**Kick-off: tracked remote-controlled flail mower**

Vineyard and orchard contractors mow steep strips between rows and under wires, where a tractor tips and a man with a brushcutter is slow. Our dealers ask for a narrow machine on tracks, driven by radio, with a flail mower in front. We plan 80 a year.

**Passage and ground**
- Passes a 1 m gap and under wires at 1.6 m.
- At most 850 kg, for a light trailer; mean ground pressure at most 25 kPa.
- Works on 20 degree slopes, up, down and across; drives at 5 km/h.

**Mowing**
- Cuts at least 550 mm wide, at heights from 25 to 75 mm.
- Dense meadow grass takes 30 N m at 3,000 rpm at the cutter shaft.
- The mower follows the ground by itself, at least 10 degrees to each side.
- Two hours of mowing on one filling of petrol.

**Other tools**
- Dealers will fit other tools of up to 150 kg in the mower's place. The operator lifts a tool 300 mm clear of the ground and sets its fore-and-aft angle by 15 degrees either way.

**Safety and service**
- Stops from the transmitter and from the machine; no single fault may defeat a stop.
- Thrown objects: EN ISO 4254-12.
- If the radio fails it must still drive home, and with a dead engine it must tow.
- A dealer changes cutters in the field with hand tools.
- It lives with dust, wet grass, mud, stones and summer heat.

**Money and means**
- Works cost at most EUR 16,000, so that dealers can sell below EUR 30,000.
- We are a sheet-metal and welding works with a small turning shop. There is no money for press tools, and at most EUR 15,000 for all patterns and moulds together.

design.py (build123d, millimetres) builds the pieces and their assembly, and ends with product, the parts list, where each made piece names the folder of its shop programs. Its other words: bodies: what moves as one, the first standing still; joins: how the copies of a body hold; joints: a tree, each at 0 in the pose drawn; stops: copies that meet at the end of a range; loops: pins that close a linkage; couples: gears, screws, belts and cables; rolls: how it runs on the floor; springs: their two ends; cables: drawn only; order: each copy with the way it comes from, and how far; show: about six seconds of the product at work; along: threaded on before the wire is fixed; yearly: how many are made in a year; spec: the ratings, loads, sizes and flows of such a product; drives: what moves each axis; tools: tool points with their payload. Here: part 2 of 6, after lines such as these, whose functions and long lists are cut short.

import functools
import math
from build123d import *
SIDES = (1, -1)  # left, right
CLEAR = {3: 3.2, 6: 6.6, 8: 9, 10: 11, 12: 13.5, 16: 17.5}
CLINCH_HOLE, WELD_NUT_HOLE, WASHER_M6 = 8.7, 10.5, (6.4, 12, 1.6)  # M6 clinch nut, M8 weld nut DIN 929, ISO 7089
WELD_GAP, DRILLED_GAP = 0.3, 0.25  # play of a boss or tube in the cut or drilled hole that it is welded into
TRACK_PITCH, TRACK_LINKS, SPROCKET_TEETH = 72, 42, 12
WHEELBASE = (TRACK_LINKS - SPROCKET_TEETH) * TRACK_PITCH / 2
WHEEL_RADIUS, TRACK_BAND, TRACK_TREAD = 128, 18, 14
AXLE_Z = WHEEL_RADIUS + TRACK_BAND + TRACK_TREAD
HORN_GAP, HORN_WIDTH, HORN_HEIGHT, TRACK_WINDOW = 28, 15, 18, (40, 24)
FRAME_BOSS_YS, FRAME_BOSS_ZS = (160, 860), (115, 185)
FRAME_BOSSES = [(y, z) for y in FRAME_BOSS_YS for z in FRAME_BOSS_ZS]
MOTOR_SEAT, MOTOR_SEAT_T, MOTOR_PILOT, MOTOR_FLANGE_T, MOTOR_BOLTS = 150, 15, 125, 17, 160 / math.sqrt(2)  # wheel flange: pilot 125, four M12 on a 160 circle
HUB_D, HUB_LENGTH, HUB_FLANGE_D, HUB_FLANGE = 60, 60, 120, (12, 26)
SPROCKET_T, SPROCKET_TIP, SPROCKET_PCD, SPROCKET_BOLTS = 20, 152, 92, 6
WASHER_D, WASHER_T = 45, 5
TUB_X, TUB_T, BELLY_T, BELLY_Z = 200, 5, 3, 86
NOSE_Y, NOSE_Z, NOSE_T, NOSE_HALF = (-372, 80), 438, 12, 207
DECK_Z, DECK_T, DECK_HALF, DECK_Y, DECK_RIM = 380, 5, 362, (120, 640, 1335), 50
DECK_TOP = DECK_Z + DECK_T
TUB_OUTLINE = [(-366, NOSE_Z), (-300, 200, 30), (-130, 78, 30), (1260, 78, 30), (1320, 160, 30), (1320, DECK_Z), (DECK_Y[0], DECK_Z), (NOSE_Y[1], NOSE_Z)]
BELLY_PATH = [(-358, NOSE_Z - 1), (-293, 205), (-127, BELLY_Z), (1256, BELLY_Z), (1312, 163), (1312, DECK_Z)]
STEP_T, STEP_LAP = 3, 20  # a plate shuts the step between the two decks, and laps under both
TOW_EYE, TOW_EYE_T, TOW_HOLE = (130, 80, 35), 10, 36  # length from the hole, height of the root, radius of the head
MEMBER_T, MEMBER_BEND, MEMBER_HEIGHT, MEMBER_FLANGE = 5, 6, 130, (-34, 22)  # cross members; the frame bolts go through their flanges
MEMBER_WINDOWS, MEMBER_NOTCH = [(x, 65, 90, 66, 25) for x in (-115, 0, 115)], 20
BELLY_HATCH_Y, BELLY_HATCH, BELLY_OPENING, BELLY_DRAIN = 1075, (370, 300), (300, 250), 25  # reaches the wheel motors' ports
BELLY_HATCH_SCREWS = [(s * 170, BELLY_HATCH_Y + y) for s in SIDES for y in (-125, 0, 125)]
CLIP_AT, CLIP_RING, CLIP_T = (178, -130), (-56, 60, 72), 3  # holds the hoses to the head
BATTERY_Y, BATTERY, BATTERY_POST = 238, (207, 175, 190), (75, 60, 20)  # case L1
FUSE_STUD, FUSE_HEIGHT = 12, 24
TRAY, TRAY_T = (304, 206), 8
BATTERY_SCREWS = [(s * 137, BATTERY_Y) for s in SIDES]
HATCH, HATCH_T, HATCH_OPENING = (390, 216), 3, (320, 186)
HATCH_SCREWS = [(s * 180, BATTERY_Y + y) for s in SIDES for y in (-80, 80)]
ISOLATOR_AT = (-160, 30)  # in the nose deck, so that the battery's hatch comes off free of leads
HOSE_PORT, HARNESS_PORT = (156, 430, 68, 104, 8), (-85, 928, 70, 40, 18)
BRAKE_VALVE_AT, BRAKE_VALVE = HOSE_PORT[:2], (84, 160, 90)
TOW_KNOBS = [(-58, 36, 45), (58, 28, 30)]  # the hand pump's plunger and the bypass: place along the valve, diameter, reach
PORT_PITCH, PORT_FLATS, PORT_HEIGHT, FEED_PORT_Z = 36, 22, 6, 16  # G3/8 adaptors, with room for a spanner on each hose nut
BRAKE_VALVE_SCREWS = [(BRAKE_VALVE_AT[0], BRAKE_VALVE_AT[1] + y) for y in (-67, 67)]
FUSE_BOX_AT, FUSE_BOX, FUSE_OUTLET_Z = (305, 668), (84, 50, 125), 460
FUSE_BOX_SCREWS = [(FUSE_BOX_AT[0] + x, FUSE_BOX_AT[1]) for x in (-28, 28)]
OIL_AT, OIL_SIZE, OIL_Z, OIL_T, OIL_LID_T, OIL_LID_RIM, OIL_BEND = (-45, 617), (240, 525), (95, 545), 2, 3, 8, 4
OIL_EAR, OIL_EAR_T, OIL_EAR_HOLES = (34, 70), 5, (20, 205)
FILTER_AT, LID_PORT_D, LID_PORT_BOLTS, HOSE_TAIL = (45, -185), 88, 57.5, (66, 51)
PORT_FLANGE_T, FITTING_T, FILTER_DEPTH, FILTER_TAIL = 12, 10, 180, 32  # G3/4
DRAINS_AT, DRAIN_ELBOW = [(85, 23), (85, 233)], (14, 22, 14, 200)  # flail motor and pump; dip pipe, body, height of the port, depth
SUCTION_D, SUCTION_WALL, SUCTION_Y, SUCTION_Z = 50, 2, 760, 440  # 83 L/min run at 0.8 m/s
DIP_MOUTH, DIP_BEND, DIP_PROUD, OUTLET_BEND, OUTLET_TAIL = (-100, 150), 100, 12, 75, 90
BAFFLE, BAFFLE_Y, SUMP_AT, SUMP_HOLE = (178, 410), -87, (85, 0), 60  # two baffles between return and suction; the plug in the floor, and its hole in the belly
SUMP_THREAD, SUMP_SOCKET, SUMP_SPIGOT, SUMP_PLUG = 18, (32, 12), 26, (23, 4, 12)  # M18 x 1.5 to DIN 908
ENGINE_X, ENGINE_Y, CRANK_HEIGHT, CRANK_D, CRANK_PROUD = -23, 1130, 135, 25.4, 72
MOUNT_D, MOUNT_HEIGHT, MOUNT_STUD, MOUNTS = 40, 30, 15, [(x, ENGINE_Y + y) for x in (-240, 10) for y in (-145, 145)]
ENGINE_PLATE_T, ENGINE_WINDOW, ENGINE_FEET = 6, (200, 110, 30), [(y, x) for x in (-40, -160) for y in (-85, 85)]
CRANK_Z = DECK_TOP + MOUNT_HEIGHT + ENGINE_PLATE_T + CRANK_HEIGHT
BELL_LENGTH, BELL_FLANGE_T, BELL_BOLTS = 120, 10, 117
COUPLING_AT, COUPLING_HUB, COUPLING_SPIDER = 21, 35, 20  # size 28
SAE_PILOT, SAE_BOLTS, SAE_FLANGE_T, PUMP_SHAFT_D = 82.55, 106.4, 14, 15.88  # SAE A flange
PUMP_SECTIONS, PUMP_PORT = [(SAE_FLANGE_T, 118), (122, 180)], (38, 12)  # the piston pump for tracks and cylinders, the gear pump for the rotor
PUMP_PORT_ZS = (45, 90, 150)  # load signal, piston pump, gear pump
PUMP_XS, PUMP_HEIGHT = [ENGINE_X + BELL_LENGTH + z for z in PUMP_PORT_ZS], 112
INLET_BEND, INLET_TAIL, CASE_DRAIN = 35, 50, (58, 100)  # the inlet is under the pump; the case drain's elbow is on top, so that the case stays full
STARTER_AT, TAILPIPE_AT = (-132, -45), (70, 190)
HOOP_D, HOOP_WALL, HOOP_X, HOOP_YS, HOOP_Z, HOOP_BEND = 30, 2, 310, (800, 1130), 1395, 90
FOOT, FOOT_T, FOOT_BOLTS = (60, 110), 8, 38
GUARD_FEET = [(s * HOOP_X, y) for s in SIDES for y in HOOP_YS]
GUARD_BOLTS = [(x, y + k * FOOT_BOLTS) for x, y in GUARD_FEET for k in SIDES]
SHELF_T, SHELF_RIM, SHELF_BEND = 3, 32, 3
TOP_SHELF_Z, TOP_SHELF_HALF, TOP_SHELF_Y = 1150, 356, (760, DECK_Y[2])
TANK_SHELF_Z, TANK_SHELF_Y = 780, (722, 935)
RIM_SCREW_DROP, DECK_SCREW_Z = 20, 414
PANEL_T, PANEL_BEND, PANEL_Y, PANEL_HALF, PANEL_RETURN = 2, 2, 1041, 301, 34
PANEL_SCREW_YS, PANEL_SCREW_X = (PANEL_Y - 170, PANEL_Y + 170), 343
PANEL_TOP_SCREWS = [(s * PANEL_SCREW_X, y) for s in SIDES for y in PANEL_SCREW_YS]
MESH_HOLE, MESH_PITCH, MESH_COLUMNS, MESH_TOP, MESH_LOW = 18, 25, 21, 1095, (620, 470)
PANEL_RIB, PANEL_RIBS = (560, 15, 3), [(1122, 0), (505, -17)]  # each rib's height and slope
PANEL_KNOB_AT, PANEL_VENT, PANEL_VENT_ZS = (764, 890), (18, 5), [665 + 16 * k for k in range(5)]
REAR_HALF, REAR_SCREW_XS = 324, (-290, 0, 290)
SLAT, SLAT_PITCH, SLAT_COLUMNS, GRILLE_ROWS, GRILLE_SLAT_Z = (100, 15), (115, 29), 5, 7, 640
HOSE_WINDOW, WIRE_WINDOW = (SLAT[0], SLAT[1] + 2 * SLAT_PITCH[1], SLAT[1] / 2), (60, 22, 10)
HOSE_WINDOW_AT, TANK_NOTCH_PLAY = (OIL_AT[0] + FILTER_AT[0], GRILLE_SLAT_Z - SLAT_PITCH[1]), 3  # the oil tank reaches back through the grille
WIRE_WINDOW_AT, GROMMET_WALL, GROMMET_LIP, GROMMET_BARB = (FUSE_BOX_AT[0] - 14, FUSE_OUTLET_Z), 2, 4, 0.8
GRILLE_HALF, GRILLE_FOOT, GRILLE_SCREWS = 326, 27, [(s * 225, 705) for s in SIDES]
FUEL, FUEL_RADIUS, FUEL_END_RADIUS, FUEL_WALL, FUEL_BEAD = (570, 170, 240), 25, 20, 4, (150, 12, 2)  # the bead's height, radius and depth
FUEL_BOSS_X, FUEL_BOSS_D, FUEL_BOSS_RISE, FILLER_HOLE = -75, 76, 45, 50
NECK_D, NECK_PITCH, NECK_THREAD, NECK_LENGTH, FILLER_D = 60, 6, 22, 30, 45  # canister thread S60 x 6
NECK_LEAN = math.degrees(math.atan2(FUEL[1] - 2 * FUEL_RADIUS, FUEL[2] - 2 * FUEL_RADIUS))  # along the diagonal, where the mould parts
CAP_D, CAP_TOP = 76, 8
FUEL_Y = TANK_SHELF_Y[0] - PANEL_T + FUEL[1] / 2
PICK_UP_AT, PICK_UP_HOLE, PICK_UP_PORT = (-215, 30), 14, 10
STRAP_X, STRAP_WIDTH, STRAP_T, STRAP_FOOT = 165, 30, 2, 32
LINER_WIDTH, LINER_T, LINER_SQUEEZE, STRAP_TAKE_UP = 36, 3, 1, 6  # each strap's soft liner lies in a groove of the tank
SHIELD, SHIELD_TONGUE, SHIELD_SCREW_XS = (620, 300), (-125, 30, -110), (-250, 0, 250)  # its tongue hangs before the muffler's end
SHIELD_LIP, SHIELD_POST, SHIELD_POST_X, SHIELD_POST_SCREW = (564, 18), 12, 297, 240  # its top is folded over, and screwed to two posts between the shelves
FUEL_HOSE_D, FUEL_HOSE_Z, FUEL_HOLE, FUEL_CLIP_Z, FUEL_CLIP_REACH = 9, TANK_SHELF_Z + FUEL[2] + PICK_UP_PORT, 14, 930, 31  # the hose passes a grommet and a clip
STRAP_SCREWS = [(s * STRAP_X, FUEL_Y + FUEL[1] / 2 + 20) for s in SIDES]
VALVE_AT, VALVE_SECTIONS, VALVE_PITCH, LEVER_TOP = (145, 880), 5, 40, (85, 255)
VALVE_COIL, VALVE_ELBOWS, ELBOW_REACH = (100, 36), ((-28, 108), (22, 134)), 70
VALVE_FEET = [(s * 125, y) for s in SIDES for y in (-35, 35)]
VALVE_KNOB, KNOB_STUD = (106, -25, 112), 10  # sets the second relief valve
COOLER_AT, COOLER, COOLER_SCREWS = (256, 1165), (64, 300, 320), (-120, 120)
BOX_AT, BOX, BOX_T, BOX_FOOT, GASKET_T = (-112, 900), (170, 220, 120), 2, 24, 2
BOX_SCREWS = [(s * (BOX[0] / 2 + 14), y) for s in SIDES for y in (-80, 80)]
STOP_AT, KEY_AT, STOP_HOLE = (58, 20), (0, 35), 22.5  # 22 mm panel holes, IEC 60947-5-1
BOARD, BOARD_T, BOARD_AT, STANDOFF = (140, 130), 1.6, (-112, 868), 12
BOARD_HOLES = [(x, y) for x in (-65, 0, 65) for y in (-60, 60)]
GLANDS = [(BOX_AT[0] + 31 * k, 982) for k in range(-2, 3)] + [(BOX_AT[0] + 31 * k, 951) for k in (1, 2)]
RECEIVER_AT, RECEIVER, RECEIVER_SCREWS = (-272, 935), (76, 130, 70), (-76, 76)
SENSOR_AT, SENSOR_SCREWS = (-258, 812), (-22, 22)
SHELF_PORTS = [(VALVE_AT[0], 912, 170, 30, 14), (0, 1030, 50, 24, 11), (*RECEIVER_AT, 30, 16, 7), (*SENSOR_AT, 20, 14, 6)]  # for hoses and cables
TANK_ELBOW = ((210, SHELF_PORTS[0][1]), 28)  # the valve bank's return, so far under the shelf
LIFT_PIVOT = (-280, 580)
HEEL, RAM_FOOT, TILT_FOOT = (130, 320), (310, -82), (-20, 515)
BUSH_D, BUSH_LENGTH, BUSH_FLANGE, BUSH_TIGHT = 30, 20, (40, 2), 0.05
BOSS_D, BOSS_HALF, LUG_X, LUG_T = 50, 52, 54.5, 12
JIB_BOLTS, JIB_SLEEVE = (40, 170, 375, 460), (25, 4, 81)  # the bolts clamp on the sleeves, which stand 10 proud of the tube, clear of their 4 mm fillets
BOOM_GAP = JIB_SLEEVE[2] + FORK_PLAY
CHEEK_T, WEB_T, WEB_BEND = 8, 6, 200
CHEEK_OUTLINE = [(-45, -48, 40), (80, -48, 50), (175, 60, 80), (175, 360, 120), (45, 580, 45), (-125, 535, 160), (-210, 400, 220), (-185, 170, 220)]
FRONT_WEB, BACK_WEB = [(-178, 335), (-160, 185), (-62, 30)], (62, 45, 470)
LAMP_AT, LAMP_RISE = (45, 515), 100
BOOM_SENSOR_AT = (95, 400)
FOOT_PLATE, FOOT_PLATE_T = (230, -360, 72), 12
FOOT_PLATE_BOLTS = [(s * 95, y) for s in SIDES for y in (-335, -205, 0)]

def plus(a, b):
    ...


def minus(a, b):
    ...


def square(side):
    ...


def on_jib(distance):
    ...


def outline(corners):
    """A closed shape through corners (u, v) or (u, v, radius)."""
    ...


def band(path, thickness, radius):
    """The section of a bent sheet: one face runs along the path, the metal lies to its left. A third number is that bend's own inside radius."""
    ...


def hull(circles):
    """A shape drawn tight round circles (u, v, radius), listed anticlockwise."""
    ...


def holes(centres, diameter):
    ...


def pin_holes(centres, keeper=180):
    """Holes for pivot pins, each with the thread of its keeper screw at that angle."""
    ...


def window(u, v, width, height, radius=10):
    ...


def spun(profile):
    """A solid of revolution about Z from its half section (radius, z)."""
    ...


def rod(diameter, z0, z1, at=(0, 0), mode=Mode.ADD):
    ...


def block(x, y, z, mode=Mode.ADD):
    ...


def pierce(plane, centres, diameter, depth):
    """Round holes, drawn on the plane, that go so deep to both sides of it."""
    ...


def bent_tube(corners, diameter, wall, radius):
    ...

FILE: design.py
def make_sprocket():
    root = TRACK_WINDOW[0] / 2 - 1
    with BuildPart() as sprocket:
        with BuildSketch():
            Circle(WHEEL_RADIUS)
            with PolarLocations(0, SPROCKET_TEETH):
                add(outline([(WHEEL_RADIUS - 8, -root), (WHEEL_RADIUS + 4, -root, 12), (SPROCKET_TIP, -7, 5), (SPROCKET_TIP, 7, 5), (WHEEL_RADIUS + 4, root, 12), (WHEEL_RADIUS - 8, root)]))
            holes([(0, 0)], HUB_D + WELD_GAP)
            with PolarLocations(SPROCKET_PCD / 2, SPROCKET_BOLTS, 30):
                Circle(CLEAR[10] / 2, mode=Mode.SUBTRACT)
            with PolarLocations(86, SPROCKET_BOLTS):  # mud holes
                Circle(25, mode=Mode.SUBTRACT)
        extrude(amount=SPROCKET_T / 2, both=True)
    return sprocket.part


def make_end_washer():
    with BuildPart() as washer:
        with BuildSketch():
            Circle(WASHER_D / 2)
            holes([(0, 0)], CLEAR[10])
        extrude(amount=WASHER_T)
    return washer.part


# Chassis


def make_chassis_side():
    with BuildPart() as side:
        with BuildSketch():
            add(outline(TUB_OUTLINE))
            holes(FRAME_BOSSES, CLEAR[12])
            holes([(WHEELBASE, AXLE_Z)], MOTOR_PILOT + 4)
        extrude(amount=TUB_T / 2, both=True)
    return side.part


def make_tow_eye():
    length, root, head = TOW_EYE
    with BuildPart() as eye:
        with BuildSketch():
            add(hull([(0, 0, head), (length - 15, 15 - root / 2, 15), (length - 15, root / 2 - 15, 15)]))
            holes([(0, 0)], TOW_HOLE)
        extrude(amount=TOW_EYE_T / 2, both=True)
    return eye.part


def make_step_plate():
    top, foot = NOSE_Y[1], DECK_Y[0] - STEP_T
    with BuildPart() as plate:
        with BuildSketch(Plane.YZ):
            add(band([(foot + STEP_LAP, DECK_Z), (foot, DECK_Z), (top, NOSE_Z), (top - STEP_LAP, NOSE_Z)], STEP_T, STEP_T))
        extrude(amount=TUB_X - TUB_T, both=True)
    return plate.part


def make_belly():
    with BuildPart() as belly:
        with BuildSketch(Plane.YZ):
            add(band(BELLY_PATH, BELLY_T, 8))
        extrude(amount=TUB_X - TUB_T, both=True)
        pierce(Plane.XY.offset(BELLY_Z), BATTERY_SCREWS, CLEAR[12], 2 * BELLY_T)
        pierce(Plane.XY.offset(BELLY_Z), [(0, 0)], BELLY_DRAIN, 2 * BELLY_T)
        pierce(Plane.XY.offset(BELLY_Z), [plus(OIL_AT, SUMP_AT)], SUMP_HOLE, 2 * BELLY_T)
        pierce(Plane.XY.offset(BELLY_Z), BELLY_HATCH_SCREWS, WELD_NUT_HOLE, 2 * BELLY_T)
        with BuildSketch(Plane.XY.offset(BELLY_Z)):
            with Locations((0, BELLY_HATCH_Y)):
                RectangleRounded(*BELLY_OPENING, 30)
        extrude(amount=BELLY_T, mode=Mode.SUBTRACT)
    return belly.part


def make_cross_member():
    """Its origin is on the belly, under the frame bolts."""
    half, (web, end) = TUB_X - TUB_T, MEMBER_FLANGE
    with BuildPart() as member:
        with BuildSketch():
            add(band([(-half, end), (-half, web), (half, web), (half, end)], MEMBER_T, MEMBER_BEND))
        extrude(amount=MEMBER_HEIGHT)
        with BuildSketch(Plane.XZ.offset(-web)):
            for x, z, *opening in MEMBER_WINDOWS:
                with Locations((x, z)):
                    RectangleRounded(*opening)
            Circle(MEMBER_NOTCH / 2)  # lets water pass to the drains
        extrude(amount=-MEMBER_T, mode=Mode.SUBTRACT)
        pierce(Plane.YZ, [(0, z - BELLY_Z - BELLY_T) for z in FRAME_BOSS_ZS], CLEAR[12], half)
    return member.part


def make_belly_hatch():
    with BuildPart() as hatch:
        with BuildSketch():
            RectangleRounded(*BELLY_HATCH, 15)
            holes([(x, y - BELLY_HATCH_Y) for x, y in BELLY_HATCH_SCREWS], CLEAR[8])
            holes([(0, 0)], BELLY_DRAIN)
        extrude(amount=BELLY_T)
    return hatch.part


def make_hose_clip():
    x, z, bore = CLIP_RING
    web = x + bore / 2
    with BuildPart() as clip:
        with BuildSketch(Plane.XZ):
            add(band([(web, z), (web, 0), (12, 0)], CLIP_T, 3))
            with Locations((x, z)):
                Circle(bore / 2 + CLIP_T)
            holes([(x, z)], bore)
        extrude(amount=12, both=True)
        rod(CLEAR[8], 0, CLIP_T, mode=Mode.SUBTRACT)
    return clip.part


def make_motor_seat():
    with BuildPart() as seat:
        with BuildSketch():
            RectangleRounded(MOTOR_SEAT, MOTOR_SEAT, 15)
            holes([(0, 0)], MOTOR_PILOT + WELD_GAP)
            holes(square(MOTOR_BOLTS), 12)
        extrude(amount=MOTOR_SEAT_T)
    return seat.part


def make_nose_deck():
    front, rear = NOSE_Y
    with BuildPart() as deck:
        with BuildSketch():
            add(outline([(-NOSE_HALF, front, 12), (NOSE_HALF, front, 12), (NOSE_HALF, rear, 5), (-NOSE_HALF, rear, 5)]))
            holes(FOOT_PLATE_BOLTS, 12)
            holes([CLIP_AT], 8)
            holes([ISOLATOR_AT], STOP_HOLE)
        extrude(amount=NOSE_T)
    return deck.part


def oil_ear_screws():
    return [(OIL_AT[0] + s * (OIL_SIZE[0] / 2 + OIL_EAR_HOLES[0]), OIL_AT[1] + k * OIL_EAR_HOLES[1]) for s in SIDES for k in SIDES]


def make_deck():
    (front, waist, rear), bend = DECK_Y, 6
    flat_x, flat_y = DECK_HALF - DECK_T - bend, rear - DECK_T - bend
    left = [(NOSE_HALF, front, 8), (NOSE_HALF, waist, 30), (flat_x, waist), (flat_x, flat_y)]
    with BuildPart() as deck:
        with BuildSketch():
            add(outline(left + [(-c[0], *c[1:]) for c in left[::-1]]))
            window(0, BATTERY_Y, *HATCH_OPENING)
            window(*OIL_AT, OIL_SIZE[0] + 6, OIL_SIZE[1] + 6, 5)
            window(*HOSE_PORT)
            window(*HARNESS_PORT)
            holes(HATCH_SCREWS + GRILLE_SCREWS + FUSE_BOX_SCREWS, CLINCH_HOLE)
            holes(MOUNTS + BRAKE_VALVE_SCREWS + oil_ear_screws(), WELD_NUT_HOLE)
            holes(GUARD_BOLTS, CLEAR[8])
        extrude(amount=DECK_T)
        with BuildSketch(Plane.XZ.offset(-flat_y)):  # side rims
            add(band([(flat_x - 5, 0), (DECK_HALF, 0), (DECK_HALF, DECK_RIM)], DECK_T, bend))
            mirror(about=Plane.YZ)
        extrude(amount=flat_y - waist)
        with BuildSketch(Plane.YZ):  # rear rim
            add(band([(flat_y - 5, 0), (rear, 0), (rear, DECK_RIM)], DECK_T, bend))
        extrude(amount=flat_x, both=True)
        pierce(Plane.YZ, [(y, DECK_SCREW_Z - DECK_Z) for y in PANEL_SCREW_YS], CLINCH_HOLE, DECK_HALF)
        pierce(Plane.XZ.offset(-rear), [(x, DECK_SCREW_Z - DECK_Z) for x in REAR_SCREW_XS], CLINCH_HOLE, DECK_T)
    return deck.part


def make_hatch():
    with BuildPart() as hatch:
        with BuildSketch():
            RectangleRounded(*HATCH, 12)
            holes([(x, y - BATTERY_Y) for x, y in HATCH_SCREWS], CLEAR[6])
        extrude(amount=HATCH_T)
    return hatch.part


def make_battery():
    length, width, height = BATTERY
    with BuildPart() as battery:
        with BuildSketch():
            RectangleRounded(length, width, 8)
        extrude(amount=height)
        for s in SIDES:  # posts with their clamps
            rod(26, height, height + BATTERY_POST[2], (s * BATTERY_POST[0], BATTERY_POST[1]))
        rod(8, height, height + BATTERY_POST[2] + FUSE_STUD, (-BATTERY_POST[0], BATTERY_POST[1]))
    return battery.part


def make_main_fuse():
    with BuildPart() as fuse:
        rod(26, 0, FUSE_HEIGHT)
        rod(8, 0, FUSE_STUD + 1, mode=Mode.SUBTRACT)
    return fuse.part


def make_battery_tray():
    with BuildPart() as tray:
        with BuildSketch():
            RectangleRounded(*TRAY, 10)
            window(0, 0, BATTERY[0] + 1, BATTERY[1] + 1, 5)
            holes([(x, 0) for x, _ in BATTERY_SCREWS], 8)
        extrude(amount=TRAY_T)
    return tray.part


def make_battery_strap():
    half, height, end = BATTERY[0] / 2 + 12, BATTERY[2] - TRAY_T, TRAY[0] / 2
    with BuildPart() as strap:
        with BuildSketch(Plane.XZ):
            add(band([(-end, 0), (-half, 0), (-half, height), (half, height), (half, 0), (end, 0)], STRAP_T, 2))
        extrude(amount=STRAP_WIDTH / 2, both=True)
        pierce(Plane.XY, [(x, 0) for x, _ in BATTERY_SCREWS], CLEAR[8], STRAP_T)
    return strap.part


def panel_switch(sheet, behind):
    """The part of a 22 mm switch that passes the panel, and its collar."""
    rod(22, -sheet - behind, 0)
    rod(32, 0, 8)


def make_isolator():
    with BuildPart() as isolator:
        panel_switch(NOSE_T, 40)
        rod(18, 8, 24)
        block((-26, 26), (-5, 5), (24, 42))
    return isolator.part


def make_switch_nut():
    with BuildPart() as nut:
        with BuildSketch():
            RegularPolygon(14, 6, major_radius=False)
            holes([(0, 0)], 22)
        extrude(amount=6)
    return nut.part


def motor_port(motor, port):
    """(x, y) under the brake valve."""
    return (0.5 - port) * PORT_PITCH, -motor * PORT_PITCH


def feed_port(motor, port):
    """(y, z) on the brake valve's left side."""
    return (0.5 - port) * PORT_PITCH, FEED_PORT_Z + (1 - motor) * PORT_PITCH


def make_brake_valve():
    width, length, height = BRAKE_VALVE
    with BuildPart() as valve:
        with BuildSketch():
            RectangleRounded(width, length, 10)
        extrude(amount=height / 2)
        with BuildSketch(Plane.XY.offset(height / 2)):
            RectangleRounded(width, length - 52, 10)
        extrude(amount=height / 2)
        fillet(valve.edges().group_by(Axis.Z)[-1], 8)
        pierce(Plane.XY, [minus(at, BRAKE_VALVE_AT) for at in BRAKE_VALVE_SCREWS], CLEAR[8], height)
        with BuildSketch():  # four ports to the motors and one to their brakes
            with Locations(*[motor_port(motor, port) for motor in (0, 1) for port in (0, 1)], (0, PORT_PITCH)):
                RegularPolygon(PORT_FLATS / 2, 6, major_radius=False)
        extrude(amount=-PORT_HEIGHT)
        with BuildSketch(Plane.YZ.offset(width / 2)):  # four from the valve bank
            with Locations(*[feed_port(motor, port) for motor in (0, 1) for port in (0, 1)]):
                RegularPolygon(PORT_FLATS / 2, 6, major_radius=False)
        extrude(amount=PORT_HEIGHT)
        for y, knob, reach in TOW_KNOBS:
            with Locations(Pos(width / 2, y, height / 4) * Rot(0, 90, 0)):
                add(spun([(0, 0), (10, 0), (10, 12), (5, 12), (5, reach - 12), (knob / 2, reach - 12), (knob / 2, reach, 5), (0, reach)]))
    return valve.part


def make_fuse_box():
    width, length, height = FUSE_BOX
    with BuildPart() as box:
        with BuildSketch():
            RectangleRounded(width, length, 10)
        extrude(amount=height)
        fillet(box.edges().group_by(Axis.Z)[-1], 8)
        for at in FUSE_BOX_SCREWS:  # screw wells
            rod(CLEAR[6], 0, 5, minus(at, FUSE_BOX_AT), Mode.SUBTRACT)
            rod(13, 5, height, minus(at, FUSE_BOX_AT), Mode.SUBTRACT)
    return box.part


# Oil tank


def make_oil_wall():
    x, y = OIL_SIZE[0] / 2, OIL_SIZE[1] / 2
    with BuildPart() as wall:
        with BuildSketch():
            add(band([(OIL_T - x, -y), (x, -y), (x, y)], OIL_T, OIL_BEND))
        extrude(amount=OIL_Z[1] - OIL_Z[0])
    return wall.part


def make_outlet_wall():
    with BuildPart() as wall:
        add(make_oil_wall())
        pierce(Plane.YZ.offset(OIL_SIZE[0] / 2), [(SUCTION_Y - OIL_AT[1], SUCTION_Z - OIL_Z[0])], SUCTION_D + WELD_GAP, OIL_T)
    return wall.part


def dip_pipe_path():
    x, z = DIP_MOUTH
    return [(OIL_AT[0] + OIL_SIZE[0] / 2 + DIP_PROUD, SUCTION_Y, SUCTION_Z), (x, SUCTION_Y, SUCTION_Z), (x, SUCTION_Y, z)]


def make_dip_pipe():
    return bent_tube(dip_pipe_path(), SUCTION_D, SUCTION_WALL, DIP_BEND)


def make_outlet_elbow():
    return bent_tube([dip_pipe_path()[0]] + [(PUMP_XS[1], SUCTION_Y + y, SUCTION_Z) for y in (0, OUTLET_TAIL)], SUCTION_D, SUCTION_WALL, OUTLET_BEND)


def make_oil_floor():
    x, y = OIL_SIZE[0] / 2 - OIL_T, OIL_SIZE[1] / 2 - OIL_T
    with BuildPart() as floor:
        with BuildSketch():
            add(outline([(-x, -y), (x, -y, OIL_BEND), (x, y), (-x, y, OIL_BEND)]))
            holes([SUMP_AT], SUMP_SPIGOT + WELD_GAP)
        extrude(amount=OIL_T)
    return floor.part


def make_oil_baffle():
    with BuildPart() as baffle:
        with BuildSketch():
            add(outline([(0, 12), (12, 0), (BAFFLE[0], 0), (*BAFFLE, 20), (0, BAFFLE[1])]))  # the cut corner clears the floor's seam
        extrude(amount=OIL_T / 2, both=True)
    return baffle.part


def make_sump_socket():
    with BuildPart() as socket:
        rod(SUMP_SOCKET[0], 0, SUMP_SOCKET[1])
        rod(SUMP_SPIGOT, -OIL_T, 0)
        Hole(SUMP_THREAD / 2)
    return socket.part


def make_sump_plug():
    collar, thick, length = SUMP_PLUG
    with BuildPart() as plug:
        rod(collar, 0, thick)
        rod(SUMP_THREAD, -length, 0)
        with BuildSketch(Plane.XY.offset(thick)):
            RegularPolygon(4, 6, major_radius=False)
        extrude(amount=-7.5, mode=Mode.SUBTRACT)
    return plug.part


def port_screws():
    return [polar(s * LID_PORT_BOLTS, -45) for s in SIDES]


def port_outline():
    ears, rim = port_screws(), LID_PORT_D / 2 + 10
    return hull([(*ears[0], 12), (0, 0, rim), (*ears[1], 12), (0, 0, rim)])


def make_oil_lid():
    with BuildPart() as lid:
        with BuildSketch():
            RectangleRounded(OIL_SIZE[0] + 2 * OIL_LID_RIM, OIL_SIZE[1] + 2 * OIL_LID_RIM, 10)
            holes([FILTER_AT], LID_PORT_D + 1)
            holes(DRAINS_AT, DRAIN_ELBOW[0] + WELD_GAP)
        extrude(amount=OIL_LID_T)
    return lid.part


def make_port_flange():
    """Welded on the lid, which closes its threads from the oil."""
    with BuildPart() as flange:
        with BuildSketch():
            add(port_outline())
            holes([(0, 0)], LID_PORT_D + 1)
            holes(port_screws(), 8)
        extrude(amount=PORT_FLANGE_T)
    return flange.part


def make_drain_elbow():
    pipe, body, port, depth = DRAIN_ELBOW
    with BuildPart() as elbow:
        rod(pipe, -depth, 0)
        rod(pipe - 4, -depth, 0, mode=Mode.SUBTRACT)
        rod(body, 0, port + body / 2)
    return elbow.part


def make_oil_ear():
    width, length = OIL_EAR
    with BuildPart() as ear:
        with BuildSketch():
            add(outline([(0, -length / 2), (width, -length / 2, 10), (width, length / 2, 10), (0, length / 2)]))
            holes([(OIL_EAR_HOLES[0], 0)], CLEAR[8])
        extrude(amount=OIL_EAR_T)
    return ear.part


def make_return_filter():
    """It hangs in the tank from a two-bolt flange."""
    with BuildPart() as fitting:
        with BuildSketch():
            add(port_outline())
            holes(port_screws(), CLEAR[8])
        extrude(amount=FITTING_T)
        rod(LID_PORT_D, -FILTER_DEPTH, 85)
        fillet(fitting.edges().sort_by(Axis.Z)[-1], 8)
        with BuildSketch(Plane.XZ):
            with Locations((0, HOSE_TAIL[1])):
                Circle(FILTER_TAIL / 2)
        extrude(amount=-HOSE_TAIL[0])
    return fitting.part


# Power unit; the engine's Z is its crankshaft, its Y is up


def make_engine_mount():
    with BuildPart() as mount:
        rod(MOUNT_D, 0, MOUNT_HEIGHT)
        rod(8, -MOUNT_STUD, 0)
        rod(8, MOUNT_HEIGHT - 13, MOUNT_HEIGHT, mode=Mode.SUBTRACT)
    return mount.part


def engine_bolts():
    return [(ENGINE_X + x, ENGINE_Y + y) for y, x in ENGINE_FEET]


def make_engine_plate():
    (x0, y0), (x1, y1) = MOUNTS[0], MOUNTS[-1]
    with BuildPart() as plate:
        with BuildSketch():
            add(outline([(x0 - 25, y0 - 25, 25), (x1 + 25, y0 - 25, 25), (x1 + 25, y1 + 25, 25), (x0 - 25, y1 + 25, 25)]))
            holes(MOUNTS, CLEAR[8])
            holes(engine_bolts(), CLEAR[10])
            window((x0 + x1) / 2, ENGINE_Y, *ENGINE_WINDOW)
        extrude(amount=ENGINE_PLATE_T)
    return plate.part


def make_engine():
    with BuildPart() as engine:
        with BuildSketch():
            add(outline([(-105, -CRANK_HEIGHT), (105, -CRANK_HEIGHT), (105, 105, 60), (-105, 105, 60)]))
        extrude(amount=-200)
        for s in SIDES:  # finned cylinders and rocker covers
            bank = Plane((0, 0, -100 + 12 * s), x_dir=(0, 0, 1), z_dir=(s, 1, 0))
            with BuildSketch(bank.offset(100)):
                RectangleRounded(105, 85, 20)
            extrude(amount=112)
            for k in range(5):
                with BuildSketch(bank.offset(132 + 12 * k)):
                    RectangleRounded(135, 115, 25)
                extrude(amount=4)
        add(spun([(0, -255), (95, -255), (128, -230, 15), (128, -200), (0, -200)]))  # fan cowl
        rod(66, -195, -60, STARTER_AT)
        rod(CRANK_D + 0.1, -40, 0, mode=Mode.SUBTRACT)
        for at in square(BELL_BOLTS):
            rod(8, -20, 0, at, Mode.SUBTRACT)
        pierce(Plane.XZ.offset(CRANK_HEIGHT), ENGINE_FEET, 10, 24)
    return engine.part


def make_air_cleaner():
    with BuildPart() as cleaner:
        with BuildSketch(Plane.XZ.offset(-215)):
            with Locations((0, -110)):
                RectangleRounded(260, 190, 50)
        extrude(amount=-80)
        fillet(cleaner.edges().group_by(Axis.Y)[-1], 20)
        block((-30, 30), (105, 215), (-140, -80))
    return cleaner.part


def make_muffler():
    z, y = TAILPIPE_AT
    with BuildPart() as muffler:
        with BuildSketch(Plane.YZ):
            with Locations((y, z)):
                Circle(55)
        extrude(amount=160, both=True)
        fillet(muffler.edges().filter_by(GeomType.CIRCLE), 12)
        with BuildSketch(Plane.YZ):
            with Locations((y, z)):
                Circle(16)
        extrude(amount=225)
        block((-22, 22), (105, y), (-30, -4))
        block((-22, 22), (y - 20, y + 10), (-30, z))
    return muffler.part


def keyed_stub(diameter, key, z0, z1, keyed):
    with BuildPart() as stub:
        rod(diameter, z0, z1)
        block((0, diameter / 2 + key / 2), (-key / 2, key / 2), keyed)
    return stub.part


def make_crankshaft():
    return keyed_stub(CRANK_D, 6.35, -39.5, CRANK_PROUD, (COUPLING_AT, COUPLING_AT + COUPLING_HUB))


def make_pump_shaft():
    return keyed_stub(PUMP_SHAFT_D, 4, -40, 29.5, (-40, -9))


def make_coupling():
    jaws = COUPLING_AT + COUPLING_HUB
    with BuildPart() as coupling:
        rod(65, COUPLING_AT, jaws + COUPLING_SPIDER + COUPLING_HUB)
        rod(67, jaws + 2, jaws + COUPLING_SPIDER - 2)
        add(make_crankshaft(), mode=Mode.SUBTRACT)
        with Locations((0, 0, BELL_LENGTH)):
            add(make_pump_shaft(), mode=Mode.SUBTRACT)
    return coupling.part


def make_bell_housing():
    with BuildPart() as bell:
        add(spun([(54, 0), (95, 0), (95, BELL_FLANGE_T), (64, BELL_FLANGE_T, 5), (66, BELL_LENGTH), (SAE_PILOT / 2, BELL_LENGTH), (SAE_PILOT / 2, BELL_LENGTH - 20), (54, BELL_LENGTH - 20)]))
        pierce(Plane.XY, square(BELL_BOLTS), CLEAR[8], BELL_FLANGE_T)
        pierce(Plane.XY.offset(BELL_LENGTH), [(s * SAE_BOLTS / 2, 0) for s in SIDES], 10, 19)
    return bell.part


def sae_flange():
    """The two-bolt flange of SAE J744, size A."""
    with BuildSketch() as flange:
        add(hull([(-SAE_BOLTS / 2, 0, 13), (0, 0, 48), (SAE_BOLTS / 2, 0, 13), (0, 0, 48)]))
        holes([(s * SAE_BOLTS / 2, 0) for s in SIDES], CLEAR[10])
    return flange.sketch

def make_pump():
    low, along = SUCTION_Z - CRANK_Z, PUMP_PORT_ZS[1]
    inlet = bent_tube([(0, 0, along), (0, low, along), (-INLET_TAIL, low, along)], SUCTION_D, SUCTION_WALL, INLET_BEND)
    with BuildPart() as pump:
        with BuildSketch():
            add(sae_flange())
        extrude(amount=SAE_FLANGE_T)
        rod(SAE_PILOT - 0.05, -6, 0)
        rod(70, 0, PUMP_SECTIONS[1][0])
        for start, end in PUMP_SECTIONS:
            with BuildSketch(Plane.XY.offset(start)):
                with Locations((0, -PUMP_PORT[1])):
                    RectangleRounded(2 * PUMP_PORT[0] - 2, PUMP_HEIGHT, 22)
            extrude(amount=end - start)
        with BuildSketch(Plane.YZ):
            with Locations(*[(-PUMP_PORT[1], z) for z in PUMP_PORT_ZS]):
                Circle(17)
        extrude(amount=PUMP_PORT[0])
        block((-20, 20), (30, 80), (25, 75))  # pressure and flow compensator
        add(inlet)
        with BuildSketch(Plane.XZ):  # G3/8 case drain
            with Locations((0, CASE_DRAIN[1])):
                Circle(DRAIN_ELBOW[1] / 2)
        extrude(amount=-CASE_DRAIN[0] - DRAIN_ELBOW[1] / 2)
        rod(PUMP_SHAFT_D + 0.1, -6, 30, mode=Mode.SUBTRACT)
    return pump.part


# Guard


def hoop_path():
    height = HOOP_Z - DECK_TOP - FOOT_T
    return [(-HOOP_X, 0, 0), (-HOOP_X, 0, height), (HOOP_X, 0, height), (HOOP_X, 0, 0)]


def make_hoop():
    return bent_tube(hoop_path(), HOOP_D, HOOP_WALL, HOOP_BEND)


def make_guard_foot():
    with BuildPart() as foot:
        with BuildSketch():
            RectangleRounded(*FOOT, 12)
            holes([(0, s * FOOT_BOLTS) for s in SIDES] + [(0, 0)], CLEAR[8])  # the middle one vents the tube
        extrude(amount=FOOT_T)
    return foot.part


def shelf_section(front, rear):
    return band([(rear, -SHELF_RIM), (rear, 0), (front, 0), (front, -SHELF_RIM)], SHELF_T, SHELF_BEND)


def shelf_screws():
    """Screws of the control box, the receiver and the tilt sensor."""
    return [plus(BOX_AT, at) for at in BOX_SCREWS], [plus(RECEIVER_AT, (0, y)) for y in RECEIVER_SCREWS], [plus(SENSOR_AT, (x, 0)) for x in SENSOR_SCREWS]


def make_top_shelf():
    with BuildPart() as shelf:
        with BuildSketch(Plane.YZ):
            add(shelf_section(*TOP_SHELF_Y))
        extrude(amount=TOP_SHELF_HALF, both=True)
        pierce(Plane.XY, GUARD_FEET, HOOP_D + WELD_GAP, SHELF_T)
        pierce(Plane.XY, PANEL_TOP_SCREWS + sum(shelf_screws(), []), CLINCH_HOLE, SHELF_T)
        pierce(Plane.XY, [plus(VALVE_AT, at) for at in VALVE_FEET] + [plus(COOLER_AT, (0, y)) for y in COOLER_SCREWS], CLEAR[8], SHELF_T)
        pierce(Plane.XY, [plus(BOARD_AT, at) for at in BOARD_HOLES], 4.2, SHELF_T)
        pierce(Plane.XY, GLANDS, 16.5, SHELF_T)
        with BuildSketch():
            for x, y, *port in SHELF_PORTS:
                with Locations((x, y)):
                    RectangleRounded(*port)
        extrude(amount=-SHELF_T, mode=Mode.SUBTRACT)
        pierce(Plane.XZ.offset(-TOP_SHELF_Y[1]), [(x, -RIM_SCREW_DROP) for x in REAR_SCREW_XS], CLINCH_HOLE, SHELF_T)
    return shelf.part


def make_tank_shelf():
    with BuildPart() as shelf:
        with BuildSketch(Plane.YZ):
            add(shelf_section(*TANK_SHELF_Y))
        extrude(amount=HOOP_X, both=True)
        pierce(Plane.XY, [(s * HOOP_X, HOOP_YS[0]) for s in SIDES], HOOP_D + WELD_GAP, SHELF_T)
        pierce(Plane.XY, STRAP_SCREWS, CLINCH_HOLE, SHELF_T)
        pierce(Plane.XZ.offset(-TANK_SHELF_Y[0]), [(s * STRAP_X, -RIM_SCREW_DROP) for s in SIDES], CLINCH_HOLE, SHELF_T)
        pierce(Plane.XZ.offset(-TANK_SHELF_Y[1]), [(x, -RIM_SCREW_DROP) for x in SHIELD_SCREW_XS], CLINCH_HOLE, SHELF_T)
    return shelf.part


def make_shield_post():
    with BuildPart() as post:
        with BuildSketch():
            Rectangle(SHIELD_POST, SHIELD_POST)
        extrude(amount=TOP_SHELF_Z - SHELF_T - TANK_SHELF_Z)
        pierce(Plane.XZ, [(0, SHIELD_POST_SCREW)], 6, SHIELD_POST)
    return post.part


def make_heat_shield():
    half, top, (start, end, low) = SHIELD[0] / 2, SHIELD[1] - SHELF_RIM, SHIELD_TONGUE
    flat = top - PANEL_T - PANEL_BEND
    corners = [(-half, -SHELF_RIM), (start, -SHELF_RIM), (start, low), (end, low), (end, -SHELF_RIM), (half, -SHELF_RIM), (half, flat), (-half, flat)]
    with BuildPart() as shield:
        with BuildSketch():
            add(outline([(*corner, 10) for corner in corners]))
            holes([(x, -RIM_SCREW_DROP) for x in SHIELD_SCREW_XS] + [(s * SHIELD_POST_X, SHIELD_POST_SCREW) for s in SIDES], CLEAR[6])
            holes([(-PICK_UP_AT[0], FUEL_HOSE_Z - TANK_SHELF_Z)], FUEL_HOLE)
            holes([(-PICK_UP_AT[0], FUEL_CLIP_Z - TANK_SHELF_Z)], CLEAR[6])
        extrude(amount=PANEL_T)
        with BuildSketch(Plane.YZ):
            add(band([(top, PANEL_T - SHIELD_LIP[1]), (top, PANEL_T), (flat - 5, PANEL_T)], PANEL_T, PANEL_BEND))
        extrude(amount=SHIELD_LIP[0] / 2, both=True)
    return shield.part


def make_fuel_grommet():
    with BuildPart() as grommet:
        rod(FUEL_HOLE + 2 * GROMMET_LIP, 0, GROMMET_WALL)
        rod(FUEL_HOLE, -PANEL_T, 0)
        rod(FUEL_HOLE + 2 * GROMMET_BARB, -PANEL_T - GROMMET_WALL, -PANEL_T)
        Hole(FUEL_HOLE / 2 - GROMMET_WALL)
    return grommet.part


def make_fuel_clip():
    with BuildPart() as clip:
        rod(12, 0, FUEL_CLIP_REACH)
        with BuildSketch(Plane.XZ):
            with Locations((0, FUEL_CLIP_REACH)):
                Circle(FUEL_HOSE_D / 2 + CLIP_T)
        extrude(amount=8, both=True)
        pierce(Plane.XZ, [(0, FUEL_CLIP_REACH)], FUEL_HOSE_D, 8)
        rod(6, 0, 12, mode=Mode.SUBTRACT)
    return clip.part


def mesh_centres():
    """The mesh ends on a line that falls toward the rear."""
    columns = [(k - (MESH_COLUMNS - 1) / 2) * MESH_PITCH for k in range(MESH_COLUMNS)]
    lows = [MESH_LOW[0] + (MESH_LOW[1] - MESH_LOW[0]) * k / (MESH_COLUMNS - 1) for k in range(MESH_COLUMNS)]
    return [(u, z - DECK_TOP) for u, low in zip(columns, lows) for z in range(MESH_TOP, round(low), -MESH_PITCH)]


@functools.cache
def make_left_panel():
    top, low = TOP_SHELF_Z + PANEL_T - DECK_TOP, DECK_RIM + 5
    flat_u, flat_v, edge = PANEL_HALF - PANEL_T - PANEL_BEND, top - PANEL_T - PANEL_BEND, PANEL_T - PANEL_RETURN
    with BuildPart() as panel:
        with BuildSketch():
            add(outline([(-flat_u, flat_v), (-flat_u, low), (25 - flat_u, 10, 10), (flat_u - 25, 10, 10), (flat_u, low), (flat_u, flat_v)]))
            holes([(y - PANEL_Y, DECK_SCREW_Z - DECK_TOP) for y in PANEL_SCREW_YS], CLEAR[6])
            holes([minus(PANEL_KNOB_AT, (PANEL_Y, DECK_TOP))], CLEAR[6])
        extrude(amount=PANEL_T)
        with BuildSketch(Plane.XZ.offset(-flat_v)):  # front and rear returns
            add(band([(PANEL_HALF, edge), (PANEL_HALF, PANEL_T), (flat_u - 5, PANEL_T)], PANEL_T, PANEL_BEND))
            mirror(about=Plane.YZ)
        extrude(amount=flat_v - low)
        with BuildSketch(Plane.YZ):  # the top return lies on the shelf
            add(band([(top, edge), (top, PANEL_T), (flat_v - 5, PANEL_T)], PANEL_T, PANEL_BEND))
        extrude(amount=flat_u, both=True)
        pierce(Plane.XZ.offset(-top), [(y - PANEL_Y, PANEL_SCREW_X - DECK_HALF) for y in PANEL_SCREW_YS], CLEAR[6], PANEL_T)
        with BuildSketch(Plane.YZ.offset(-PANEL_HALF)):  # vents in the front return
            with Locations(*[(z - DECK_TOP, -PANEL_RETURN / 2) for z in PANEL_VENT_ZS]):
                SlotOverall(*PANEL_VENT, rotation=-45)
        extrude(amount=PANEL_T, mode=Mode.SUBTRACT)
        with Locations(*mesh_centres()):
            Box(MESH_HOLE, MESH_HOLE, 3 * PANEL_T, mode=Mode.SUBTRACT)
    return panel.part


def make_right_panel():
    return mirror(make_left_panel(), about=Plane.XY)


def make_panel_rib():
    with BuildPart() as rib:
        with BuildSketch():
            SlotOverall(*PANEL_RIB[:2])
        extrude(amount=PANEL_RIB[2])
    return rib.part


def make_panel_knob():
    with BuildPart() as knob:
        add(spun([(3, 0), (8, 0), (8, 10), (16, 14, 2), (16, 24, 5), (0, 24), (0, 12), (3, 12)]))
    return knob.part


def slats(height, rows):
    with Locations((0, height)):
        with GridLocations(*SLAT_PITCH, SLAT_COLUMNS, rows):
            SlotOverall(*SLAT, mode=Mode.SUBTRACT)


def make_rear_panel():
    low, high = 10, TOP_SHELF_Z - DECK_TOP - 6
    with BuildPart() as panel:
        with BuildSketch():
            add(outline([(-REAR_HALF, low, 10), (REAR_HALF, low, 10), (REAR_HALF, high, 10), (-REAR_HALF, high, 10)]))
            slats(190, GRILLE_ROWS + 1)
            slats(560, GRILLE_ROWS + 2)
            holes([(ENGINE_X + TAILPIPE_AT[0], CRANK_Z + TAILPIPE_AT[1] - DECK_TOP)], 56)
            holes([(x, z - DECK_TOP) for x in REAR_SCREW_XS for z in (DECK_SCREW_Z, TOP_SHELF_Z - RIM_SCREW_DROP)], CLEAR[6])
        extrude(amount=PANEL_T)
    return panel.part


def make_grille():
    height, face = TANK_SHELF_Z - DECK_TOP, TANK_SHELF_Y[0]
    notch_half, notch_top = OIL_SIZE[0] / 2 + OIL_LID_RIM + TANK_NOTCH_PLAY, OIL_Z[1] + OIL_LID_T + TANK_NOTCH_PLAY - DECK_TOP
    grid = [plus(at.position, (0, GRILLE_SLAT_Z - DECK_TOP)) for at in GridLocations(*SLAT_PITCH, SLAT_COLUMNS, GRILLE_ROWS)]
    with BuildPart() as grille:
        with BuildSketch(Plane.YZ):
            add(band([(-GRILLE_FOOT, 0), (0, 0), (0, height)], PANEL_T, PANEL_BEND))
        extrude(amount=GRILLE_HALF, both=True)
        with BuildSketch(Plane.XZ):
            with Locations(*[(x, z) for x, z in grid if z > notch_top + SLAT[1] or abs(x - OIL_AT[0]) > notch_half + SLAT[0] / 2 + SLAT[1]]):
                SlotOverall(*SLAT)
            with Locations(minus(HOSE_WINDOW_AT, (0, DECK_TOP))):  # three slots run into one for the return hose
                RectangleRounded(*HOSE_WINDOW)
            with Locations(minus(WIRE_WINDOW_AT, (0, DECK_TOP))):
                RectangleRounded(*WIRE_WINDOW)
        extrude(amount=PANEL_T, mode=Mode.SUBTRACT)
        block((OIL_AT[0] - notch_half, OIL_AT[0] + notch_half), (-GRILLE_FOOT, 0), (0, notch_top), Mode.SUBTRACT)
        pierce(Plane.XZ, [(s * STRAP_X, height - RIM_SCREW_DROP) for s in SIDES], CLEAR[6], PANEL_T)
        pierce(Plane.XY, [(x, y - face) for x, y in GRILLE_SCREWS], CLEAR[6], PANEL_T)
    return grille.part


def neck_seat():
    """On the fuel tank's boss, with Z along the neck."""
    return Pos(FUEL_BOSS_X, FUEL_RADIUS - FUEL[1] / 2, FUEL[2] - FUEL_RADIUS) * Rot(NECK_LEAN, 0, 0) * Pos(0, 0, FUEL_BOSS_RISE)


def fuel_body(inset=0):
    """The fuel tank's outside, or with inset its inside."""
    (length, depth, height), (bead_z, bead, sunk) = FUEL, FUEL_BEAD
    floor = LINER_WIDTH + 2 * inset * math.tan(math.radians(45 / 2))
    mouth = floor + 2 * LINER_T
    half = [(STRAP_X - mouth / 2, inset), (STRAP_X - floor / 2, inset + LINER_T), (STRAP_X + floor / 2, inset + LINER_T), (STRAP_X + mouth / 2, inset), (length / 2 - inset, inset)]
    boss, root = FUEL_BOSS_D / 2 - inset, -FUEL_BOSS_RISE - FUEL_RADIUS
    with BuildPart() as body:
        for x, less in [(-x, less) for x, less in half[::-1]] + half:
            with BuildSketch(Plane.YZ.offset(x)):
                with Locations((0, height / 2)):
                    RectangleRounded(depth - 2 * less, height - 2 * less, FUEL_RADIUS - less)
        loft(ruled=True)
        ends = body.faces().sort_by(Axis.X)
        fillet(ends[0].edges() + ends[-1].edges(), FUEL_END_RADIUS - inset)
        pierce(Plane.YZ, [(s * (depth / 2 + bead - sunk), bead_z) for s in SIDES], 2 * (bead + inset), length)
        with Locations(neck_seat()):
            add(spun([(0, root), (boss, root), (boss, -inset, 6 - inset), (0, -inset)]))
        fillet(body.edges(Select.NEW), 5 + inset)
    return body.part


def make_fuel_tank():
    with BuildPart() as tank:
        add(fuel_body())
        add(fuel_body(FUEL_WALL), mode=Mode.SUBTRACT)
        pierce(Plane(neck_seat()), [(0, 0)], FILLER_HOLE, 2 * FUEL_WALL)
        pierce(Plane.XY.offset(FUEL[2]), [PICK_UP_AT], PICK_UP_HOLE, 2 * FUEL_WALL)
    return tank.part


def make_filler_neck():
    with BuildPart() as neck:
        rod(NECK_D, 0, NECK_LENGTH)
        rod(NECK_D + 4, 0, 5)
        rod(FILLER_HOLE - WELD_GAP, -FUEL_WALL, 0)
        Hole(FILLER_D / 2)
    return neck.part


def make_fuel_cap():
    with BuildPart() as cap:
        add(spun([(0, 0), (NECK_D / 2, 0), (NECK_D / 2, -NECK_THREAD), (CAP_D / 2, -NECK_THREAD), (CAP_D / 2, CAP_TOP, 5), (0, CAP_TOP)]))
        with PolarLocations(CAP_D / 2 + 3, 12):  # finger grips
            Hole(6)
    return cap.part


def make_fuel_pick_up():
    with BuildPart() as pick_up:
        rod(PICK_UP_HOLE + 8, 0, 2 * PICK_UP_PORT)
        rod(PICK_UP_HOLE + 1, -FUEL_WALL - 4, 0)  # the bush is squeezed in its hole
        rod(8, 12 - FUEL[2], 0)
    return pick_up.part


def make_tank_strap():
    half, height = FUEL[1] / 2, FUEL[2]
    with BuildPart() as strap:
        with BuildSketch(Plane.YZ):
            add(band([(-half, -SHELF_RIM), (-half, height, FUEL_RADIUS), (half, height, FUEL_RADIUS), (half, 0), (half + STRAP_FOOT, 0)], STRAP_T, 2))
        extrude(amount=STRAP_WIDTH / 2, both=True)
        with BuildSketch(Plane.XZ.offset(half)):
            with Locations((0, -RIM_SCREW_DROP)):
                SlotCenterToCenter(STRAP_TAKE_UP, CLEAR[6], rotation=90)
        extrude(amount=STRAP_T, mode=Mode.SUBTRACT)
        pierce(Plane.XY, [(0, STRAP_SCREWS[0][1] - FUEL_Y)], CLEAR[6], STRAP_T)
    return strap.part


def make_strap_liner():
    thick = LINER_T + LINER_SQUEEZE
    half, height = FUEL[1] / 2 - thick, FUEL[2] - thick
    with BuildPart() as liner:
        with BuildSketch(Plane.YZ):
            add(band([(-half, FUEL_RADIUS), (-half, height), (half, height), (half, FUEL_RADIUS)], thick, FUEL_RADIUS - thick))
        extrude(amount=LINER_WIDTH / 2, both=True)
    return liner.part


def make_oil_cooler():
    depth, width, height = COOLER
    with BuildPart() as cooler:
        block((-depth / 2, depth / 2), (-width / 2, width / 2), (-height, 0))
        with Locations((depth / 2, 0, -height / 2)):
            with Locations(*[(0, 0, 20 * k) for k in range(-6, 7)]):  # air ways of the core
                Box(12, width - 60, 10, mode=Mode.SUBTRACT)
        with BuildSketch(Plane.YZ.offset(-depth / 2)):  # fan
            with Locations((0, -height / 2)):
                Circle(135)
                Circle(125, mode=Mode.SUBTRACT)
                Circle(45)
                with PolarLocations(85, 7):
                    Rectangle(90, 34)
        extrude(amount=-45)
        pierce(Plane.XY, [(0, y) for y in COOLER_SCREWS], 8, 18)
    return cooler.part


def valve_xs():
    return [(k - (VALVE_SECTIONS - 1) / 2) * VALVE_PITCH for k in range(VALVE_SECTIONS)]


def make_valve_bank():
    half = VALVE_SECTIONS * VALVE_PITCH / 2
    with BuildPart() as bank:
        block((-half - 38, half + 38), (-48, 48), (0, 12))
        block((-half - 12, half + 12), (-45, 45), (12, 80))
        with BuildSketch(Plane.YZ.offset(half + 12)):  # relief valve
            with Locations((0, 52)):
                RegularPolygon(17, 6)
        extrude(amount=28)
        for x in valve_xs():
            block((x - 18, x + 18), (-52, 52), (12, 92))
            with BuildSketch(Plane.XZ):  # a coil at each end of the spool
                with Locations((x, VALVE_COIL[1])):
                    Circle(17)
            extrude(amount=VALVE_COIL[0], both=True)
            for y, z in VALVE_ELBOWS:  # elbows of the work ports
                rod(20, 92, z + 10, (x, y))
                with BuildSketch(Plane.XZ.offset(-y)):
                    with Locations((x, z)):
                        RegularPolygon(9, 6)
                extrude(amount=y + ELBOW_REACH)
            block((x - 12, x + 12), (52, 80), (62, 92))
            rod(8, 77, 92, (x, 66), Mode.SUBTRACT)
        rod(10, 12, VALVE_KNOB[2], VALVE_KNOB[:2])
        rod(6, VALVE_KNOB[2], VALVE_KNOB[2] + KNOB_STUD, VALVE_KNOB[:2])
        rod(26, -TANK_ELBOW[1] - 16, 0, minus(TANK_ELBOW[0], VALVE_AT))
        pierce(Plane.XY, VALVE_FEET, CLEAR[8], 12)
    return bank.part


def make_valve_lever():
    reach, height = LEVER_TOP[0] - 66, LEVER_TOP[1] - 92
    with BuildPart() as lever:
        rod(8, -12, 0)
        rod(10, 0, 40)
        with BuildSketch(Plane((0, 0, 36), z_dir=(0, reach, height - 36))):
            Circle(4)
        extrude(amount=math.hypot(reach, height - 36))
        with Locations((0, reach, height)):
            Sphere(15)
    return lever.part


# Controls


def make_control_cover():
    x, y, top = BOX[0] / 2, BOX[1] / 2, BOX[2]
    with BuildPart() as cover:
        with BuildSketch(Plane.XZ):
            add(band([(x + BOX_FOOT, BOX_T), (x, BOX_T), (x, top), (-x, top), (-x, BOX_T), (-x - BOX_FOOT, BOX_T)], BOX_T, PANEL_BEND))
        extrude(amount=y - BOX_T, both=True)
        pierce(Plane.XY, BOX_SCREWS, CLEAR[6], BOX_T)
        pierce(Plane.XY.offset(top), [STOP_AT, KEY_AT], STOP_HOLE, BOX_T)
    return cover.part


def make_control_end():
    """Welded tight all round; its lower edge seals on the gasket."""
    half, top = BOX[0] / 2 + BOX_T + PANEL_BEND, BOX[2] + BOX_T
    with BuildPart() as end:
        with BuildSketch():
            add(outline([(-half, 0), (half, 0), (half, top, 6), (-half, top, 6)]))
        extrude(amount=BOX_T / 2, both=True)
    return end.part


def make_control_gasket():
    with BuildPart() as gasket:
        with BuildSketch():
            RectangleRounded(BOX[0] + 2 * BOX_FOOT + 4, BOX[1] + 10, 6)
            window(0, 0, BOX[0] - 14, BOX[1] - 14, 6)
            holes(BOX_SCREWS, WASHER_M6[1] + 0.5)  # for washers that stop the squeeze at a fifth
        extrude(amount=GASKET_T)
    return gasket.part


def make_valve_board():
    with BuildPart() as board:
        with BuildSketch():
            Rectangle(*BOARD)
            holes(BOARD_HOLES, CLEAR[3])
        extrude(amount=BOARD_T)
    return board.part


def make_stop_button():
    with BuildPart() as button:
        panel_switch(BOX_T, 45)
        add(spun([(0, 8), (12, 8), (12, 28), (30, 30), (30, 42, 8), (0, 48)]))
    return button.part


def make_key_switch():
    with BuildPart() as switch:
        panel_switch(BOX_T, 45)
        rod(24, 8, 24)
        with BuildSketch(Plane.XZ):  # the key's bow
            with Locations((0, 38)):
                RectangleRounded(26, 32, 8)
        extrude(amount=3, both=True)
    return switch.part


def make_receiver():
    width, length, height = RECEIVER
    with BuildPart() as receiver:
        with BuildSketch():
            RectangleRounded(width, length, 10)
        extrude(amount=height)
        fillet(receiver.edges().group_by(Axis.Z)[-1], 6)
        with BuildSketch():
            SlotOverall(length + 42, 30, rotation=90)
            holes([(0, y) for y in RECEIVER_SCREWS], CLEAR[6])
        extrude(amount=4)
        rod(16, height, height + 30, (0, 35))  # aerial
        rod(6, height, height + 210, (0, 35))
    return receiver.part


def make_tilt_sensor():
    with BuildPart() as sensor:
        with BuildSketch():
            SlotOverall(62, 30)
            holes([(x, 0) for x in SENSOR_SCREWS], CLEAR[6])
        extrude(amount=4)
        rod(28, 4, 50)
        fillet(sensor.edges().sort_by(Axis.Z)[-1], 6)
    return sensor.part


# Boom and linkage


def make_foot_plate():
    width, front, rear = FOOT_PLATE
    with BuildPart() as plate:
        with BuildSketch():
            add(outline([(-width / 2, front, 15), (width / 2, front, 15), (width / 2, rear, 15), (-width / 2, rear, 15)]))
            window(0, -110, 110, 150, 30)
            holes(FOOT_PLATE_BOLTS, CLEAR[12])
        extrude(amount=FOOT_PLATE_T)
    return plate.part


def pivot_lug(height, base, radius, thickness):
    """A lug that stands so far below its pin, on a base from base[0] to base[1]."""
    with BuildPart() as lug:
        with BuildSketch():
            add(hull([(base[0] + 10, -height, 10), (base[1] - 10, -height, 10), (0, 0, radius)]))
            with Locations((0, -height)):
                Rectangle(400, 40, align=(Align.CENTER, Align.MAX), mode=Mode.SUBTRACT)
            pin_holes([(0, 0)])
        extrude(amount=thickness / 2, both=True)
    return lug.part


def make_boom_lug():
    return pivot_lug(LIFT_PIVOT[1] - NOSE_Z - NOSE_T - FOOT_PLATE_T, (-70, 85), 40, LUG_T)


def make_ram_lug():
    return pivot_lug(LIFT_PIVOT[1] + RAM_FOOT[1] - NOSE_Z - NOSE_T - FOOT_PLATE_T, (-55, 34), 28, CHEEK_T)


def make_boom_cheek():
    with BuildPart() as cheek:
        with BuildSketch():
            add(outline(CHEEK_OUTLINE))
            holes([(0, 0)], BOSS_D + WELD_GAP)
            pin_holes([HEEL, TILT_FOOT])
            holes([on_jib(distance) for distance in JIB_BOLTS[:2]], CLEAR[16])
            holes([LAMP_AT], 8)
            holes([plus(BOOM_SENSOR_AT, (y, 0)) for y in SENSOR_SCREWS], 6)
        extrude(amount=CHEEK_T / 2, both=True)
    return cheek.part


def make_front_web():
    with BuildPart() as web:
        with BuildSketch():
            add(band(FRONT_WEB, WEB_T, WEB_BEND))
        extrude(amount=BOOM_GAP / 2, both=True)
    return web.part


def make_back_web():
    with BuildPart() as web:
        with BuildSketch():
            Rectangle(BOOM_GAP, BACK_WEB[2] - BACK_WEB[1])
        extrude(amount=WEB_T / 2, both=True)
    return web.part


def make_pivot_boss(bore=BUSH_D):
    radius = BOSS_D / 2
    upper = [(radius, BOSS_HALF - 0.5), (radius - 0.5, BOSS_HALF), (bore / 2, BOSS_HALF)]
    with BuildPart() as boss:
        add(spun([(r, -z) for r, z in upper[::-1]] + upper))
    return boss.part


def flanged_bush(bore, diameter, length, flange, tight):
    """As turned: pressing it in closes the bore by as much as it is tight."""
    bore, radius, (rim, thick) = bore + tight, (diameter + tight) / 2, flange
    with BuildPart() as bush:
        add(spun([(bore / 2, -length), (radius - 0.5, -length), (radius, 1 - length), (radius, 0), (rim / 2, 0), (rim / 2, thick), (bore / 2 + 0.5, thick), (bore / 2, thick - 0.5)]))
    return bush.part
